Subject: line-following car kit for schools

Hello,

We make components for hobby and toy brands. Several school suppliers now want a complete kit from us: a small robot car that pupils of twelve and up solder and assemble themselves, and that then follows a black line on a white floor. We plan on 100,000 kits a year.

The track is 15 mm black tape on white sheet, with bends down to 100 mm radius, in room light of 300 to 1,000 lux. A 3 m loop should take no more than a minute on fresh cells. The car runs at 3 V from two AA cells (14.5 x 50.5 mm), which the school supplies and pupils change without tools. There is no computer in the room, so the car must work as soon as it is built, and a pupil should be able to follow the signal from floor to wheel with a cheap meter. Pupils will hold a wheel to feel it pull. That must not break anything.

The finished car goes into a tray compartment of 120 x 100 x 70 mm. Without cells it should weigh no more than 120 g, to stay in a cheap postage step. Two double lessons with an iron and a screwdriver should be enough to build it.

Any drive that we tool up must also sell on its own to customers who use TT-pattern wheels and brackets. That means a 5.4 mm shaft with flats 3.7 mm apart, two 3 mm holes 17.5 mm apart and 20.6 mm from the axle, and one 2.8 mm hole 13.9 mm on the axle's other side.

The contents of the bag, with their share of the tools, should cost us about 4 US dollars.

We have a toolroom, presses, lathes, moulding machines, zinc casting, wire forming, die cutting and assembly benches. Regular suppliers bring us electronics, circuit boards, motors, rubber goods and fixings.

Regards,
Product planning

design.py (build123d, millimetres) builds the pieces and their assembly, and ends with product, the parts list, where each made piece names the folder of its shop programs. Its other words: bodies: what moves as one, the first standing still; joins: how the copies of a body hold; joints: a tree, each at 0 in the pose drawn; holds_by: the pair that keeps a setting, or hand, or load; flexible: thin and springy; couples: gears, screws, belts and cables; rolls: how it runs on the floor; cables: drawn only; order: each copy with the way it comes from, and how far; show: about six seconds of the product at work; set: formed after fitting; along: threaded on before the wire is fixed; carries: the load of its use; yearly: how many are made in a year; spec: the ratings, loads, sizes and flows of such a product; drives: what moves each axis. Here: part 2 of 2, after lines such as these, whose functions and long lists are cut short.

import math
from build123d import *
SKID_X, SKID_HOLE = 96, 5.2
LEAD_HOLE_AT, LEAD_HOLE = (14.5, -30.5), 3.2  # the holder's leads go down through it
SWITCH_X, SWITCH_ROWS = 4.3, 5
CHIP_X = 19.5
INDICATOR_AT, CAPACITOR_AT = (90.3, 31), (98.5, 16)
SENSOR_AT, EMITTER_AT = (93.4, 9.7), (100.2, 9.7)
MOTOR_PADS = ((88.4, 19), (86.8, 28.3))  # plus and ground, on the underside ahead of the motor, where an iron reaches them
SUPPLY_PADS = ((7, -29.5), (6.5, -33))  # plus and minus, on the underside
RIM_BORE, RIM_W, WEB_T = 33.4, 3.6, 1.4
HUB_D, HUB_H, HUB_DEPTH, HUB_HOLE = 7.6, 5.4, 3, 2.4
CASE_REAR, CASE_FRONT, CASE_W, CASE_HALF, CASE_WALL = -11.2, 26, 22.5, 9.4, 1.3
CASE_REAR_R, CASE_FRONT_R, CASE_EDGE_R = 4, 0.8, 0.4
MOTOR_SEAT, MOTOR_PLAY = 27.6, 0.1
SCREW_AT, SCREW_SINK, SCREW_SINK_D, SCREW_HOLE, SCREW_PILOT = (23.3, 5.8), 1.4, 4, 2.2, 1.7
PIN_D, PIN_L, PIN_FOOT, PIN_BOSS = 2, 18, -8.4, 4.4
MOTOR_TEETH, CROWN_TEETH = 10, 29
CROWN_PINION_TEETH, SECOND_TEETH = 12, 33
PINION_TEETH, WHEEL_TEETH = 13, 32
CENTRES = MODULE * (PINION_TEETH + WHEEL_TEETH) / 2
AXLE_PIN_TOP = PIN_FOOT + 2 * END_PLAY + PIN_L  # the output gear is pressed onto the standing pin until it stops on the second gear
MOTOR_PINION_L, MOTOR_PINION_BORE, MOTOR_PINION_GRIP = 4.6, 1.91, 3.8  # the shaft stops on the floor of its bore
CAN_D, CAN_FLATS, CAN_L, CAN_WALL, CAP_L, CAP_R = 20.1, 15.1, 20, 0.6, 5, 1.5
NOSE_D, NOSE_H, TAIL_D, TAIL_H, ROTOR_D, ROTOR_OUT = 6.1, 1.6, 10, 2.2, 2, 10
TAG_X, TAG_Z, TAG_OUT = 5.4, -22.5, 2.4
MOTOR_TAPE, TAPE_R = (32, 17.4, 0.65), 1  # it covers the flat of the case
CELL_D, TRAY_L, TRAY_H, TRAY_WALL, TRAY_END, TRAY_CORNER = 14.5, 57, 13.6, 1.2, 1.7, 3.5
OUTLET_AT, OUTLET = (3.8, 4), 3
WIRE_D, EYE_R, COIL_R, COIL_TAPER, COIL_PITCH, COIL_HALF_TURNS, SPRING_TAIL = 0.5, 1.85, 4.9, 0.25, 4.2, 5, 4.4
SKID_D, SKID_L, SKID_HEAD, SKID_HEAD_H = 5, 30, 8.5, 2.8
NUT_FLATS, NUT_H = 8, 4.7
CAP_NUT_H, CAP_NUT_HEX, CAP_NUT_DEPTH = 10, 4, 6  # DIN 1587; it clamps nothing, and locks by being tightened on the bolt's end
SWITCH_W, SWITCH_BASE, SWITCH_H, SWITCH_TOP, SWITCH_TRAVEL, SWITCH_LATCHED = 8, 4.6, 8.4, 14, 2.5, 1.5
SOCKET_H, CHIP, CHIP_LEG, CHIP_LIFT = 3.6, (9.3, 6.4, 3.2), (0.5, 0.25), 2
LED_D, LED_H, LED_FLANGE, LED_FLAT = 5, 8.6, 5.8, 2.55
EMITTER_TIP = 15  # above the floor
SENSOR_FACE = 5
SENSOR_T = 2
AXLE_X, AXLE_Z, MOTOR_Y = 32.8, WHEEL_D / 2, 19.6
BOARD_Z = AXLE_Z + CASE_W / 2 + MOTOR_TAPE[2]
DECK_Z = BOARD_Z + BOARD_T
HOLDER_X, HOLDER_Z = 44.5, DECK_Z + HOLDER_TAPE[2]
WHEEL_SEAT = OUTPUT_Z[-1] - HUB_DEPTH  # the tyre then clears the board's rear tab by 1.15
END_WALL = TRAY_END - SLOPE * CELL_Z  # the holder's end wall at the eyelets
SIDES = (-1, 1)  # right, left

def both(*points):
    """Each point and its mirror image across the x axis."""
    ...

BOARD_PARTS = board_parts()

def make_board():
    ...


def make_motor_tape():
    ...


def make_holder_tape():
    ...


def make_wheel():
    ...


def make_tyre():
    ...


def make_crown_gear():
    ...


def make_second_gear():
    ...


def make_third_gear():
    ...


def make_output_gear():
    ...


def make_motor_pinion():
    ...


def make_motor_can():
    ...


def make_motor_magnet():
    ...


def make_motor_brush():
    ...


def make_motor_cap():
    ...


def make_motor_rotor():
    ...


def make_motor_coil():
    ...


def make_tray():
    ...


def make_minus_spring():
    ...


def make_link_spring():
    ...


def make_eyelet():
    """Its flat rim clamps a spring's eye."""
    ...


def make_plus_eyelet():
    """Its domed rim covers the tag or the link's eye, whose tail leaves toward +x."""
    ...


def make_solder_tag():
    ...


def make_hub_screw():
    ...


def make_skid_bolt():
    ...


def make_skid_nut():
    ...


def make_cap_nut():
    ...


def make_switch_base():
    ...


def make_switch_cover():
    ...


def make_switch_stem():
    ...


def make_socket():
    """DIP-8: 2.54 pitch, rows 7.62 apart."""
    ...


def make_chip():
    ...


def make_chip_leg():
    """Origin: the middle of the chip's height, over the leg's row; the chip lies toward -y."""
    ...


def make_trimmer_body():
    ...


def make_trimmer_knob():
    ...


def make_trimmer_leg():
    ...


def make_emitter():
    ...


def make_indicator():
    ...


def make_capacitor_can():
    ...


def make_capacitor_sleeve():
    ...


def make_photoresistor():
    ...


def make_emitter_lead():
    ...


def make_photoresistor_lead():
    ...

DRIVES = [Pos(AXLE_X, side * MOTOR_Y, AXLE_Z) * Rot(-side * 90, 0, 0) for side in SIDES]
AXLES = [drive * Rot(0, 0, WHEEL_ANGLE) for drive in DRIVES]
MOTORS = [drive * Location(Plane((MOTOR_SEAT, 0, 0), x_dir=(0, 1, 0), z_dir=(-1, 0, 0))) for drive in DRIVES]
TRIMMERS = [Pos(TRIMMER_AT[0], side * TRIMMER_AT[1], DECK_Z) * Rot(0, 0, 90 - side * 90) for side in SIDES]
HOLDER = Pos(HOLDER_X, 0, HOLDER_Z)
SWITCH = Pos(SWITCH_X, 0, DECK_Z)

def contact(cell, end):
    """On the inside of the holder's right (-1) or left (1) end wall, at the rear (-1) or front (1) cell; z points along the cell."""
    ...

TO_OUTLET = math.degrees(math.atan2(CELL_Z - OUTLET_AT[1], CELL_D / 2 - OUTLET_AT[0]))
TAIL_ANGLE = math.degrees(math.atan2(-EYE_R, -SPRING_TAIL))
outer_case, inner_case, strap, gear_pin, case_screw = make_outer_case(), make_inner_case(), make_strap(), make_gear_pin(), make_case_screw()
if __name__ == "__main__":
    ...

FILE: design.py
    crown, second, third, output, pinion = make_crown_gear(), make_second_gear(), make_third_gear(), make_output_gear(), make_motor_pinion()
    can, magnet, cap, brush, rotor, coil = make_motor_can(), make_motor_magnet(), make_motor_cap(), make_motor_brush(), make_motor_rotor(), make_motor_coil()
    wheel, tyre, hub_screw, motor_tape = make_wheel(), make_tyre(), make_hub_screw(), make_motor_tape()
    eyelet, plus_eyelet = make_eyelet(), make_plus_eyelet()
    trimmer_body, trimmer_knob, trimmer_leg, chip_leg = make_trimmer_body(), make_trimmer_knob(), make_trimmer_leg(), make_chip_leg()
    emitter, emitter_lead, sensor, sensor_lead = make_emitter(), make_emitter_lead(), make_photoresistor(), make_photoresistor_lead()
    indicator, capacitor, sleeve = make_indicator(), make_capacitor_can(), make_capacitor_sleeve()
    assembly = Compound(children=[
        Pos(0, 0, BOARD_Z) * make_board(),  # Board-1
        *[Pos(AXLE_X + CASE_FRONT - CASE_FRONT_R - MOTOR_TAPE[0] / 2, side * MOTOR_Y, BOARD_Z - MOTOR_TAPE[2]) * motor_tape for side in SIDES],  # Motor tape
        *[drive * outer_case for drive in DRIVES],  # Outer case
        *[drive * Rot(180, 0, 0) * inner_case for drive in DRIVES],  # Inner case
        *[drive * Pos(x, 0, z) * gear_pin for drive in DRIVES for x, z in ((0, AXLE_PIN_TOP - PIN_L), (CENTRES, PIN_FOOT))],  # Gear pin
        *[drive * Pos(*at, CASE_HALF - SCREW_SINK) * case_screw for drive in DRIVES for at in both(SCREW_AT)],  # Case screw
        *[drive * Pos(CENTRES, 0) * crown for drive in DRIVES],  # Crown gear
        *[drive * second for drive in DRIVES],  # Second gear
        *[drive * Pos(CENTRES, 0) * third for drive in DRIVES],  # Third gear
        *[axle * output for axle in AXLES],  # Output gear
        *[drive * strap for drive in DRIVES],  # Strap
        *[motor * can for motor in MOTORS],  # Motor can
        *[motor * Rot(0, 0, turn) * magnet for motor in MOTORS for turn in (0, 180)],  # Motor magnet
        *[motor * cap for motor in MOTORS],  # Motor end cap
        *[motor * Pos(0, 0, TAG_Z) * Rot(0, turn, 0) * brush for motor in MOTORS for turn in (0, 180)],  # Motor brush
        *[motor * rotor for motor in MOTORS],  # Motor rotor
        *[motor * Rot(0, 0, turn) * coil for motor in MOTORS for turn in (0, 120, 240)],  # Motor coil
        *[motor * Pos(0, 0, ROTOR_OUT - MOTOR_PINION_GRIP) * pinion for motor in MOTORS],  # Motor pinion
        *[axle * Pos(0, 0, WHEEL_SEAT) * wheel for axle in AXLES],  # Wheel
        *[axle * Pos(0, 0, WHEEL_SEAT + RIM_W / 2) * tyre for axle in AXLES],  # Tyre
        *[axle * Pos(0, 0, WHEEL_SEAT + HUB_H) * hub_screw for axle in AXLES],  # Hub screw
        Pos(HOLDER_X, 0, DECK_Z) * make_holder_tape(),  # Holder tape-1
        HOLDER * make_tray(),  # Holder tray-1
        contact(-1, -1) * Pos(0, 0, WIRE_D / 2) * Rot(0, 0, TO_OUTLET - TAIL_ANGLE) * make_minus_spring(),  # Minus spring-1
        contact(1, 1) * Pos(0, 0, WIRE_D / 2) * make_link_spring(),  # Link spring-1
        contact(1, -1) * Rot(0, 0, 180 - TO_OUTLET) * make_solder_tag(),  # Plus tag-1
        *[contact(end, end) * eyelet for end in SIDES],  # Eyelet
        *[contact(-end, end) * Rot(0, 0, 90 - end * 90 - TO_OUTLET) * plus_eyelet for end in SIDES],  # Plus eyelet
        Pos(SKID_X, 0, DECK_Z) * Rot(0, 0, 30) * make_skid_bolt(),  # Skid bolt-1
        Pos(SKID_X, 0, BOARD_Z - NUT_H) * make_skid_nut(),  # Skid nut-1
        Pos(SKID_X, 0, DECK_Z - SKID_L + CAP_NUT_DEPTH) * Rot(180, 0, 0) * make_cap_nut(),  # Skid cap nut-1
        SWITCH * make_switch_base(),  # Switch base-1
        SWITCH * make_switch_cover(),  # Switch cover-1
        SWITCH * make_switch_stem(),  # Switch stem-1
        Pos(CHIP_X, 0, DECK_Z) * make_socket(),  # Chip socket-1
        Pos(CHIP_X, 0, DECK_Z + SOCKET_H + CHIP_LIFT) * make_chip(),  # Comparator-1
        *[Pos(x, y, DECK_Z + SOCKET_H + CHIP_LIFT) * Rot(0, 0, 180 * (y < 0)) * chip_leg for x, y in BOARD_PARTS["U1"][1]],  # Comparator leg
        *[place * trimmer_body for place in TRIMMERS],  # Trimmer body
        *[place * trimmer_knob for place in TRIMMERS],  # Trimmer knob
        *[Pos(*at, DECK_Z) * trimmer_leg for part in ("RV1", "RV2") for at in BOARD_PARTS[part][1]],  # Trimmer leg
        *[Pos(*at, DECK_Z) * Rot(0, 0, side * 90) * indicator for side, at in zip(SIDES, both(INDICATOR_AT))],  # Indicator LED
        *[Pos(*at, DECK_Z) * capacitor for at in both(CAPACITOR_AT)],  # Capacitor
        *[Pos(*at, DECK_Z) * sleeve for at in both(CAPACITOR_AT)],  # Capacitor sleeve
        *[Pos(*at, EMITTER_TIP + LED_H) * Rot(180, 0, 0) * emitter for at in both(EMITTER_AT)],  # Emitter LED
        *[Pos(*at, EMITTER_TIP + LED_H) * emitter_lead for part in ("D4", "D5") for at in BOARD_PARTS[part][1]],  # Emitter lead
        *[Pos(*at, SENSOR_FACE) * Rot(0, 0, 90) * sensor for at in both(SENSOR_AT)],  # Photoresistor
        *[Pos(*at, SENSOR_FACE + SENSOR_T) * sensor_lead for part in ("R13", "R14") for at in BOARD_PARTS[part][1]],  # Photoresistor lead
    ])

MOTOR_RPM = 4800
MOTOR = f"small brushed DC motor 130, 3 V, {MOTOR_RPM} rpm, knurled shaft end"
SWITCH_UNIT = "six-pin latching push switch, 8 mm body, stem 14 high, 30 V 0.1 A"
COMPARATOR = "dual comparator LM393, DIP-8"
TRIMMER = "trimmer potentiometer RM-065, 10 kOhm"
EMITTER = "LED 5 mm, red light, clear body, 30 mA"
ELECTROLYTIC = "electrolytic capacitor 100 uF 25 V, 5 x 11"
SENSOR = "photoresistor GL5516, 5 mm"
GEAR = {"material": "acetal (POM)", "finish": "white plastic"}
CASE = {"material": "ABS", "finish": "#e3cf3f plastic"}
RATIO = CROWN_TEETH / MOTOR_TEETH * SECOND_TEETH / CROWN_PINION_TEETH * (WHEEL_TEETH / PINION_TEETH) ** 2
NAMES = ("right", "left")
SOLDERED = {"Switch base": 1, "Chip socket": 1, "Trimmer leg": 6, "Indicator LED": 2, "Capacitor": 2, "Emitter lead": 4, "Photoresistor lead": 4}


def copies(name, k=0, each=1):
    """The copies of a piece on the right (k = 0) or the left (k = 1) side."""
    return [f"{name}-{k * each + n + 1}" for n in range(each)]


def drive_train(k):
    """Bodies, joints, couples, joins and steps of assembly of one side's gear motor and wheel."""
    name, side, n = NAMES[k], SIDES[k], k + 1
    out, across, y = [0, side, 0], [0, 1, 0], side * MOTOR_Y
    axle, near_pin = [AXLE_X, y, AXLE_Z], [AXLE_X + CENTRES, y, AXLE_Z]
    axle_pin, fixed_pin = copies("Gear pin", k, 2)
    shafts = {
        "wheel": ([f"Output gear-{n}", axle_pin, f"Wheel-{n}", f"Tyre-{n}", f"Hub screw-{n}"], axle, across),
        "third gear": ([f"Third gear-{n}"], near_pin, across),
        "second gear": ([f"Second gear-{n}"], axle, across),
        "crown gear": ([f"Crown gear-{n}"], near_pin, across),
        "rotor": ([f"Motor rotor-{n}", f"Motor pinion-{n}", *copies("Motor coil", k, 3)], [AXLE_X + MOTOR_SEAT, y, AXLE_Z], [1, 0, 0]),
    }
    meshes = [
        ("third gear", "wheel", -WHEEL_TEETH / PINION_TEETH, "Third gear", "Output gear"),
        ("second gear", "third gear", -WHEEL_TEETH / PINION_TEETH, "Second gear", "Third gear"),
        ("crown gear", "second gear", -SECOND_TEETH / CROWN_PINION_TEETH, "Crown gear", "Second gear"),
        ("rotor", "crown gear", side * CROWN_TEETH / MOTOR_TEETH, "Motor pinion", "Crown gear"),
    ]
    motor = [f"Motor can-{n}", f"Motor end cap-{n}", f"Motor rotor-{n}", *copies("Motor magnet", k, 2), *copies("Motor brush", k, 2), *copies("Motor coil", k, 3)]
    return {
        "bodies": {f"{name} {shaft}": parts for shaft, (parts, _, _) in shafts.items()},
        "joints": [{"name": f"{name} {shaft}", "type": "hinge", "on": "chassis", "moves": f"{name} {shaft}", "at": at, "axis": axis} for shaft, (_, at, axis) in shafts.items()],
        "couples": [{"follows": f"{name} {a}", "drive": f"{name} {b}", "ratio": ratio, "between": [f"{first}-{n}", f"{second}-{n}"]} for a, b, ratio, first, second in meshes],
        "joins": [
            [f"Motor pinion-{n}", f"Motor rotor-{n}", "press"],
            [axle_pin, f"Output gear-{n}", "press"],
            [fixed_pin, f"Inner case-{n}", "press"],
            [f"Tyre-{n}", f"Wheel-{n}", "press"],  # stretched into its groove
            *[[f"Strap-{n}", f"{half} case-{n}", "snap"] for half in ("Outer", "Inner")],  # its eyes are stretched over the hooks
            *[[f"Motor tape-{n}", other, "glue"] for other in ("Board-1", f"Outer case-{n}", f"Inner case-{n}")],
        ],
        "order": [
            {"group": f"{name} motor", "steps": [{"put": motor}, {"put": [f"Motor pinion-{n}"], "from": [-1, 0, 0], "travel": 8}]},
            {"group": f"{name} tyred wheel", "steps": [{"put": [f"Wheel-{n}"]}, {"put": [f"Tyre-{n}"], "from": out, "travel": 8}]},
            {"group": f"{name} drive", "steps": [
                {"put": [f"Inner case-{n}"]},
                {"put": copies("Gear pin", k, 2), "from": out, "travel": 20},
                *[{"put": [part], "from": out, "travel": 25} for part in (f"Crown gear-{n}", f"Second gear-{n}", f"@{name} motor", f"Third gear-{n}", f"Output gear-{n}", f"Outer case-{n}")],
                {"put": copies("Case screw", k, 2), "from": out, "travel": 20},
                {"put": [f"Strap-{n}"], "from": [1, 0, 0], "travel": 30},
                {"put": [f"@{name} tyred wheel"], "from": out, "travel": 10},
                {"put": [f"Hub screw-{n}"], "from": out, "travel": 10},
                {"put": [f"Motor tape-{n}"], "from": [0, 0, 1], "travel": 15},
            ]},
            # onto its printed outline, along a gauge block that is pegged in the board's two middle holes; its leads are soldered last
            {"put": [f"@{name} drive"], "from": [0, 0, -1], "travel": 45},
        ],
    }


TRAINS = [drive_train(k) for k in range(2)]


def of_trains(key):
    return [item for train in TRAINS for item in train[key]]


def wire(colour, d, *points):
    """A lead through points, heading at each from the one before to the one after."""
    ways = [Vector(points[min(k + 1, len(points) - 1)]) - Vector(points[max(k - 1, 0)]) for k in range(len(points))]
    return {"d": d, "finish": f"{colour} plastic", "through": [["chassis", list(at), list(way.normalized())] for at, way in zip(points, ways)]}


OUTLET_Z = HOLDER_Z + OUTLET_AT[1]
INSIDE_WALL = END_WALL + WIRE_D - TRAY_L / 2


def holder_lead(colour, cell, loop, pad, lane):
    """From its contact through the end wall, round a loop above the right wheel, and down through the board to its pad."""
    x, (hole_x, hole_y) = HOLDER_X + cell * OUTLET_AT[0], LEAD_HOLE_AT
    y = hole_y + lane
    return wire(colour, 1.3, (x, INSIDE_WALL, OUTLET_Z + 0.3), (x, -TRAY_L / 2 - 0.3, OUTLET_Z), *loop, (hole_x, y, DECK_Z + 0.5), (hole_x, y, BOARD_Z - 0.5),
                ((hole_x + pad[0]) / 2, (y + pad[1]) / 2, BOARD_Z - 4.5), (*pad, BOARD_Z - 0.1))


def motor_leads(side):
    """From the two tags on the motor's inboard side, round its end, up to the pads"""
    x, y = AXLE_X + MOTOR_SEAT - TAG_Z, MOTOR_Y - CAN_FLATS / 2 - TAG_OUT + 1
    plus = [(x, y, AXLE_Z - TAG_X), (86.3, 10.3, 16.2), (88.3, 10.8, 20.5), (89, 13, 25), (89, 17, 28.8), (*MOTOR_PADS[0], BOARD_Z - 0.2)]
    ground = [(x, y, AXLE_Z + TAG_X), (85.6, 11.6, 26.6), (87.2, 15.5, 27.2), (87.4, 21, 27.4), (87.1, 26, 28.6), (*MOTOR_PADS[1], BOARD_Z - 0.2)]
    return [wire(colour, 1, *[(x, side * y, z) for x, y, z in way]) for colour, way in (("red", plus), ("black", ground))]


RED_LOOP = [(45, -31.6, 38), (37, -32, 37), (30.5, -31.6, 39), (25.5, -31, 44.5), (24, -30.4, 51), (26.5, -30, 57.5), (32, -29.8, 60), (38, -29.8, 57),
            (40.3, -29.8, 50.5), (37.6, -29.8, 43.6), (31, -29.6, 39.8), (24, -29.4, 39.5), (17.5, -29.6, 38.8)]
BLACK_LOOP = [(38, -32, 39.6), (32, -33.2, 41.5), (27.5, -33, 46), (26, -32.6, 52), (29.5, -32.2, 58), (36.3, -32, 61.4), (43, -32, 59.5), (45.3, -32.6, 53.5),
              (43, -33.6, 46), (35.5, -34.6, 40.5), (26, -33.6, 39.5), (18, -31.8, 39)]

product = {
    "name": "Line tracking robot car",
    "yearly": 100000,
    "pieces": {
        "Board": {"folder": "board", "material": "FR4", "finish": "#0f6fa8 plastic"},
        "Motor tape": {"folder": "motor_tape", "material": "foam", "finish": "white plastic"},
        "Holder tape": {"folder": "holder_tape", "material": "foam", "finish": "white plastic"},
        "Outer case": {"folder": "outer_case", **CASE},
        "Inner case": {"folder": "inner_case", **CASE},
        "Crown gear": {"folder": "crown_gear", **GEAR},
        "Second gear": {"folder": "second_gear", **GEAR},
        "Third gear": {"folder": "third_gear", **GEAR},
        "Output gear": {"folder": "output_gear", **GEAR},
        "Motor pinion": {"folder": "motor_pinion", **GEAR},
        "Strap": {"folder": "strap", "material": "TPU", "finish": "clear", "flexible": True},
        "Wheel": {"folder": "wheel", "material": "ABS", "finish": "#fcae12 plastic"},
        "Tyre": {"bought": "black silicone O-ring, ISO 3601, 31.5 x 2.65, stretched on as a tyre", "material": "silicone", "finish": "black rubber", "grams": 0.68},
        "Holder tray": {"folder": "holder_tray", "material": "PP", "finish": "white plastic"},
        "Minus spring": {"folder": "minus_spring", "material": "spring steel", "finish": "nickel", "flexible": True},
        "Link spring": {"folder": "link_spring", "material": "spring steel", "finish": "nickel", "flexible": True},
        "Eyelet": {"bought": "brass eyelet 3 mm, rim 6, split end", "material": "brass", "finish": "brass", "grams": 0.12, "set": True},
        "Plus eyelet": {"bought": "brass eyelet 3 mm, domed rim 6.6, split end", "material": "brass", "finish": "brass", "grams": 0.12, "set": True},
        "Plus tag": {"bought": "solder tag 3.2, short tail", "material": "brass", "finish": "brass", "grams": 0.06},
        "Gear pin": {"bought": "hardened dowel pin 2 x 18, ISO 8734", "material": "bearing steel 100Cr6", "finish": "steel", "grams": 0.44},
        "Case screw": {"bought": "TAPPING 2x16"},
        "Hub screw": {"bought": "TAPPING 2.2x7"},
        "Skid bolt": {"bought": "cross-recessed pan head screw M5 x 30, small head", "material": "steel", "finish": "nickel", "grams": 4.9,
                      "threads": [{"male": True, "d": SKID_D, "pitch": 0.8, "from": [0, 0, 0], "to": [0, 0, -SKID_L]}]},
        "Skid nut": {"bought": "ISO4032 M5"},
        "Skid cap nut": {"bought": "DIN1587 M5", "finish": "nickel"},
        "Motor can": {"bought": MOTOR, "material": "steel", "finish": "zinc steel", "grams": 6.2},
        "Motor magnet": {"bought": MOTOR, "material": "ferrite", "finish": "dark grey plastic", "grams": 2.4},
        "Motor end cap": {"bought": MOTOR, "material": "nylon", "finish": "black plastic", "grams": 1},
        "Motor brush": {"bought": MOTOR, "material": "phosphor bronze", "finish": "copper", "grams": 0.08},
        "Motor rotor": {"bought": MOTOR, "material": "steel", "finish": "steel", "grams": 5},
        "Motor coil": {"bought": MOTOR, "material": "copper", "finish": "copper", "grams": 0.6},
        "Switch base": {"bought": SWITCH_UNIT, "material": "nylon", "finish": "black plastic", "grams": 0.5},
        "Switch cover": {"bought": SWITCH_UNIT, "material": "nylon", "finish": "#a9abb3 plastic", "grams": 0.25},
        "Switch stem": {"bought": SWITCH_UNIT, "material": "pom", "finish": "white plastic", "grams": 0.12},
        "Chip socket": {"bought": "DIP-8 socket, 7.62 rows", "material": "nylon", "finish": "black plastic", "grams": 0.35},
        "Comparator": {"bought": COMPARATOR, "material": "epoxy", "finish": "#26262a plastic", "grams": 0.35},
        "Comparator leg": {"bought": COMPARATOR, "material": "copper", "finish": "tin", "grams": 0.01},
        "Trimmer body": {"bought": TRIMMER, "material": "nylon", "finish": "#1c86e0 plastic", "grams": 0.17},
        "Trimmer knob": {"bought": TRIMMER, "material": "nylon", "finish": "white plastic", "grams": 0.08},
        "Trimmer leg": {"bought": TRIMMER, "material": "brass", "finish": "tin", "grams": 0.02},
        "Indicator LED": {"bought": "LED 5 mm, red, 30 mA", "material": "epoxy", "finish": "#e8281e plastic", "grams": 0.25},
        "Capacitor": {"bought": ELECTROLYTIC, "material": "aluminium", "finish": "aluminium", "grams": 0.35},
        "Capacitor sleeve": {"bought": ELECTROLYTIC, "material": "PVC", "finish": "black plastic", "grams": 0.08},
        "Emitter LED": {"bought": EMITTER, "material": "epoxy", "finish": "clear", "grams": 0.22},
        "Emitter lead": {"bought": EMITTER, "material": "copper", "finish": "tin", "grams": 0.02},
        "Photoresistor": {"bought": SENSOR, "material": "ceramic", "finish": "#d98a70 plastic", "grams": 0.12},
        "Photoresistor lead": {"bought": SENSOR, "material": "copper", "finish": "tin", "grams": 0.02},
    },
    "bodies": {
        "chassis": ["Board-1"],
        **TRAINS[0]["bodies"], **TRAINS[1]["bodies"],
        "switch stem": ["Switch stem-1"],
        **{f"{name} trimmer": copies("Trimmer knob", k) for k, name in enumerate(NAMES)},
    },
    "joins": [
        *of_trains("joins"),
        *[[leg, "Chip socket-1", "press"] for leg in copies("Comparator leg", each=8)],  # held by spring contacts, and can be pulled out
        ["Holder tape-1", "Board-1", "glue"], ["Holder tape-1", "Holder tray-1", "glue"],  # rubber-based adhesive, which holds on PP
        *[[eyelet, "Holder tray-1", "stake"] for eyelet in copies("Eyelet", each=2) + copies("Plus eyelet", each=2)],
        ["Eyelet-1", "Minus spring-1", "stake"], ["Plus eyelet-1", "Plus tag-1", "stake"],
        ["Eyelet-2", "Link spring-1", "stake"], ["Plus eyelet-2", "Link spring-1", "stake"],
        *[[part, "Board-1", "solder"] for name, count in SOLDERED.items() for part in copies(name, each=count)],
    ],
    "joints": [
        *of_trains("joints"),
        {"name": "switch", "type": "slide", "on": "chassis", "moves": "switch stem", "at": [SWITCH_X, 0, DECK_Z + SWITCH_TOP], "axis": [0, 0, -1],
         "range": [0, SWITCH_TRAVEL], "holds_by": ["Switch base-1", "Switch stem-1"]},  # it stays only when out or latched
        *[{"name": f"{name} trimmer", "type": "hinge", "on": "chassis", "moves": f"{name} trimmer", "at": list(TRIMMERS[k].position), "axis": [0, 0, 1],
           "range": [-105, 105], "holds_by": copies("Trimmer body", k) + copies("Trimmer knob", k)} for k, name in enumerate(NAMES)],
    ],
    "couples": of_trains("couples"),
    # 0.3 mN m running and 1.2 mN m stalled at the motor, through 48 to 1 at 70 %; 100 rpm without load
    "drives": [{"joint": f"{name} wheel", "by": copies("Motor can", k) + copies("Motor rotor", k), "rated": 0.01, "peak": 0.04, "speed": MOTOR_RPM * 6 / RATIO} for k, name in enumerate(NAMES)],
    "rolls": {"along": [1, 0, 0], "wheels": [["right wheel", "Tyre-1"], ["left wheel", "Tyre-2"]]},
    # One rail: 3 V from two AA cells (not supplied), 0.2 A running and 0.6 A with a wheel held, by the red and black leads to BT1.
    # Right motor: Q1 and diode D6, by two leads from M1; left motor: Q2 and D7, from M2. One runs at a time: 0.12 A, 0.5 A stalled.
    #.
    "cables": [
        holder_lead("red", 1, RED_LOOP, SUPPLY_PADS[0], 0.7),
        holder_lead("black", -1, BLACK_LOOP, SUPPLY_PADS[1], -0.7),
        *[lead for side in SIDES for lead in motor_leads(side)],
    ],
    "order": [
        {"put": ["Board-1"]},
        # the skid is fitted on our benches, as its nuts need a spanner
        {"put": ["Skid bolt-1"], "from": [0, 0, 1], "travel": 35},
        {"put": ["Skid nut-1"], "from": [0, 0, -1], "travel": 35},
        {"put": ["Skid cap nut-1"], "from": [0, 0, -1], "travel": 10},
        {"put": ["Chip socket-1"], "from": [0, 0, 1], "travel": 10},
        {"put": ["Switch base-1", "Switch cover-1", "Switch stem-1"], "from": [0, 0, 1], "travel": 10},
        *[{"put": copies("Trimmer body", k) + copies("Trimmer knob", k) + copies("Trimmer leg", k, 3), "from": [0, 0, 1], "travel": 10} for k in range(2)],
        *[{"put": copies("Capacitor", k) + copies("Capacitor sleeve", k), "from": [0, 0, 1], "travel": 15} for k in range(2)],
        {"put": copies("Indicator LED", each=2), "from": [0, 0, 1], "travel": 15},
        # each contact is threaded on its eyelets first, which then pilot it in the tray's wall and are set
        {"group": "minus contact", "steps": [{"put": ["Minus spring-1"]}, {"put": ["Eyelet-1"], "from": [0, 1, 0], "travel": 18}]},
        {"group": "plus contact", "steps": [{"put": ["Plus tag-1"]}, {"put": ["Plus eyelet-1"], "from": [0, 1, 0], "travel": 5}]},
        {"group": "link contact", "steps": [{"put": ["Link spring-1"]}, {"put": ["Eyelet-2", "Plus eyelet-2"], "from": [0, -1, 0], "travel": 18}]},
        {"group": "holder", "steps": [
            {"put": ["Holder tray-1"]},
            {"put": ["@minus contact", "@plus contact"], "path": [[0, 4, 0], [0, 0, 20]]},
            {"put": ["@link contact"], "path": [[0, -4, 0], [0, 0, 20]]},
            {"put": ["Holder tape-1"], "from": [0, 0, -1], "travel": 5},
        ]},
        {"put": ["@holder"], "from": [0, 0, 1], "travel": 20},
        *[{"put": copies(head, k) + copies(leads, k, 2), "from": [0, 0, -1], "travel": 35} for head, leads in (("Emitter LED", "Emitter lead"), ("Photoresistor", "Photoresistor lead")) for k in range(2)],
        *of_trains("order"),
        {"put": ["Comparator-1", *copies("Comparator leg", each=8)], "from": [0, 0, 1], "travel": 15},
    ],
    "carries": [{"on": ["Holder tray-1"], "newtons": 0.5}],  # two alkaline cells
    "show": [
        {"move": {"switch": SWITCH_TRAVEL}, "seconds": 0.3},
        {"move": {"switch": SWITCH_LATCHED}, "seconds": 0.2},
        {"light": True, "seconds": 0.4},
        {"move": {"right trimmer": 60, "left trimmer": -60}, "seconds": 0.8},
        {"move": {"roll": 450}, "seconds": 4, "steady": True},
        {"move": {"switch": SWITCH_TRAVEL}, "seconds": 0.2},
        {"move": {"switch": 0}, "seconds": 0.2},
    ],
    "spec": {"size": [105, 85, 46], "grams": 104, "volts": 3},
}
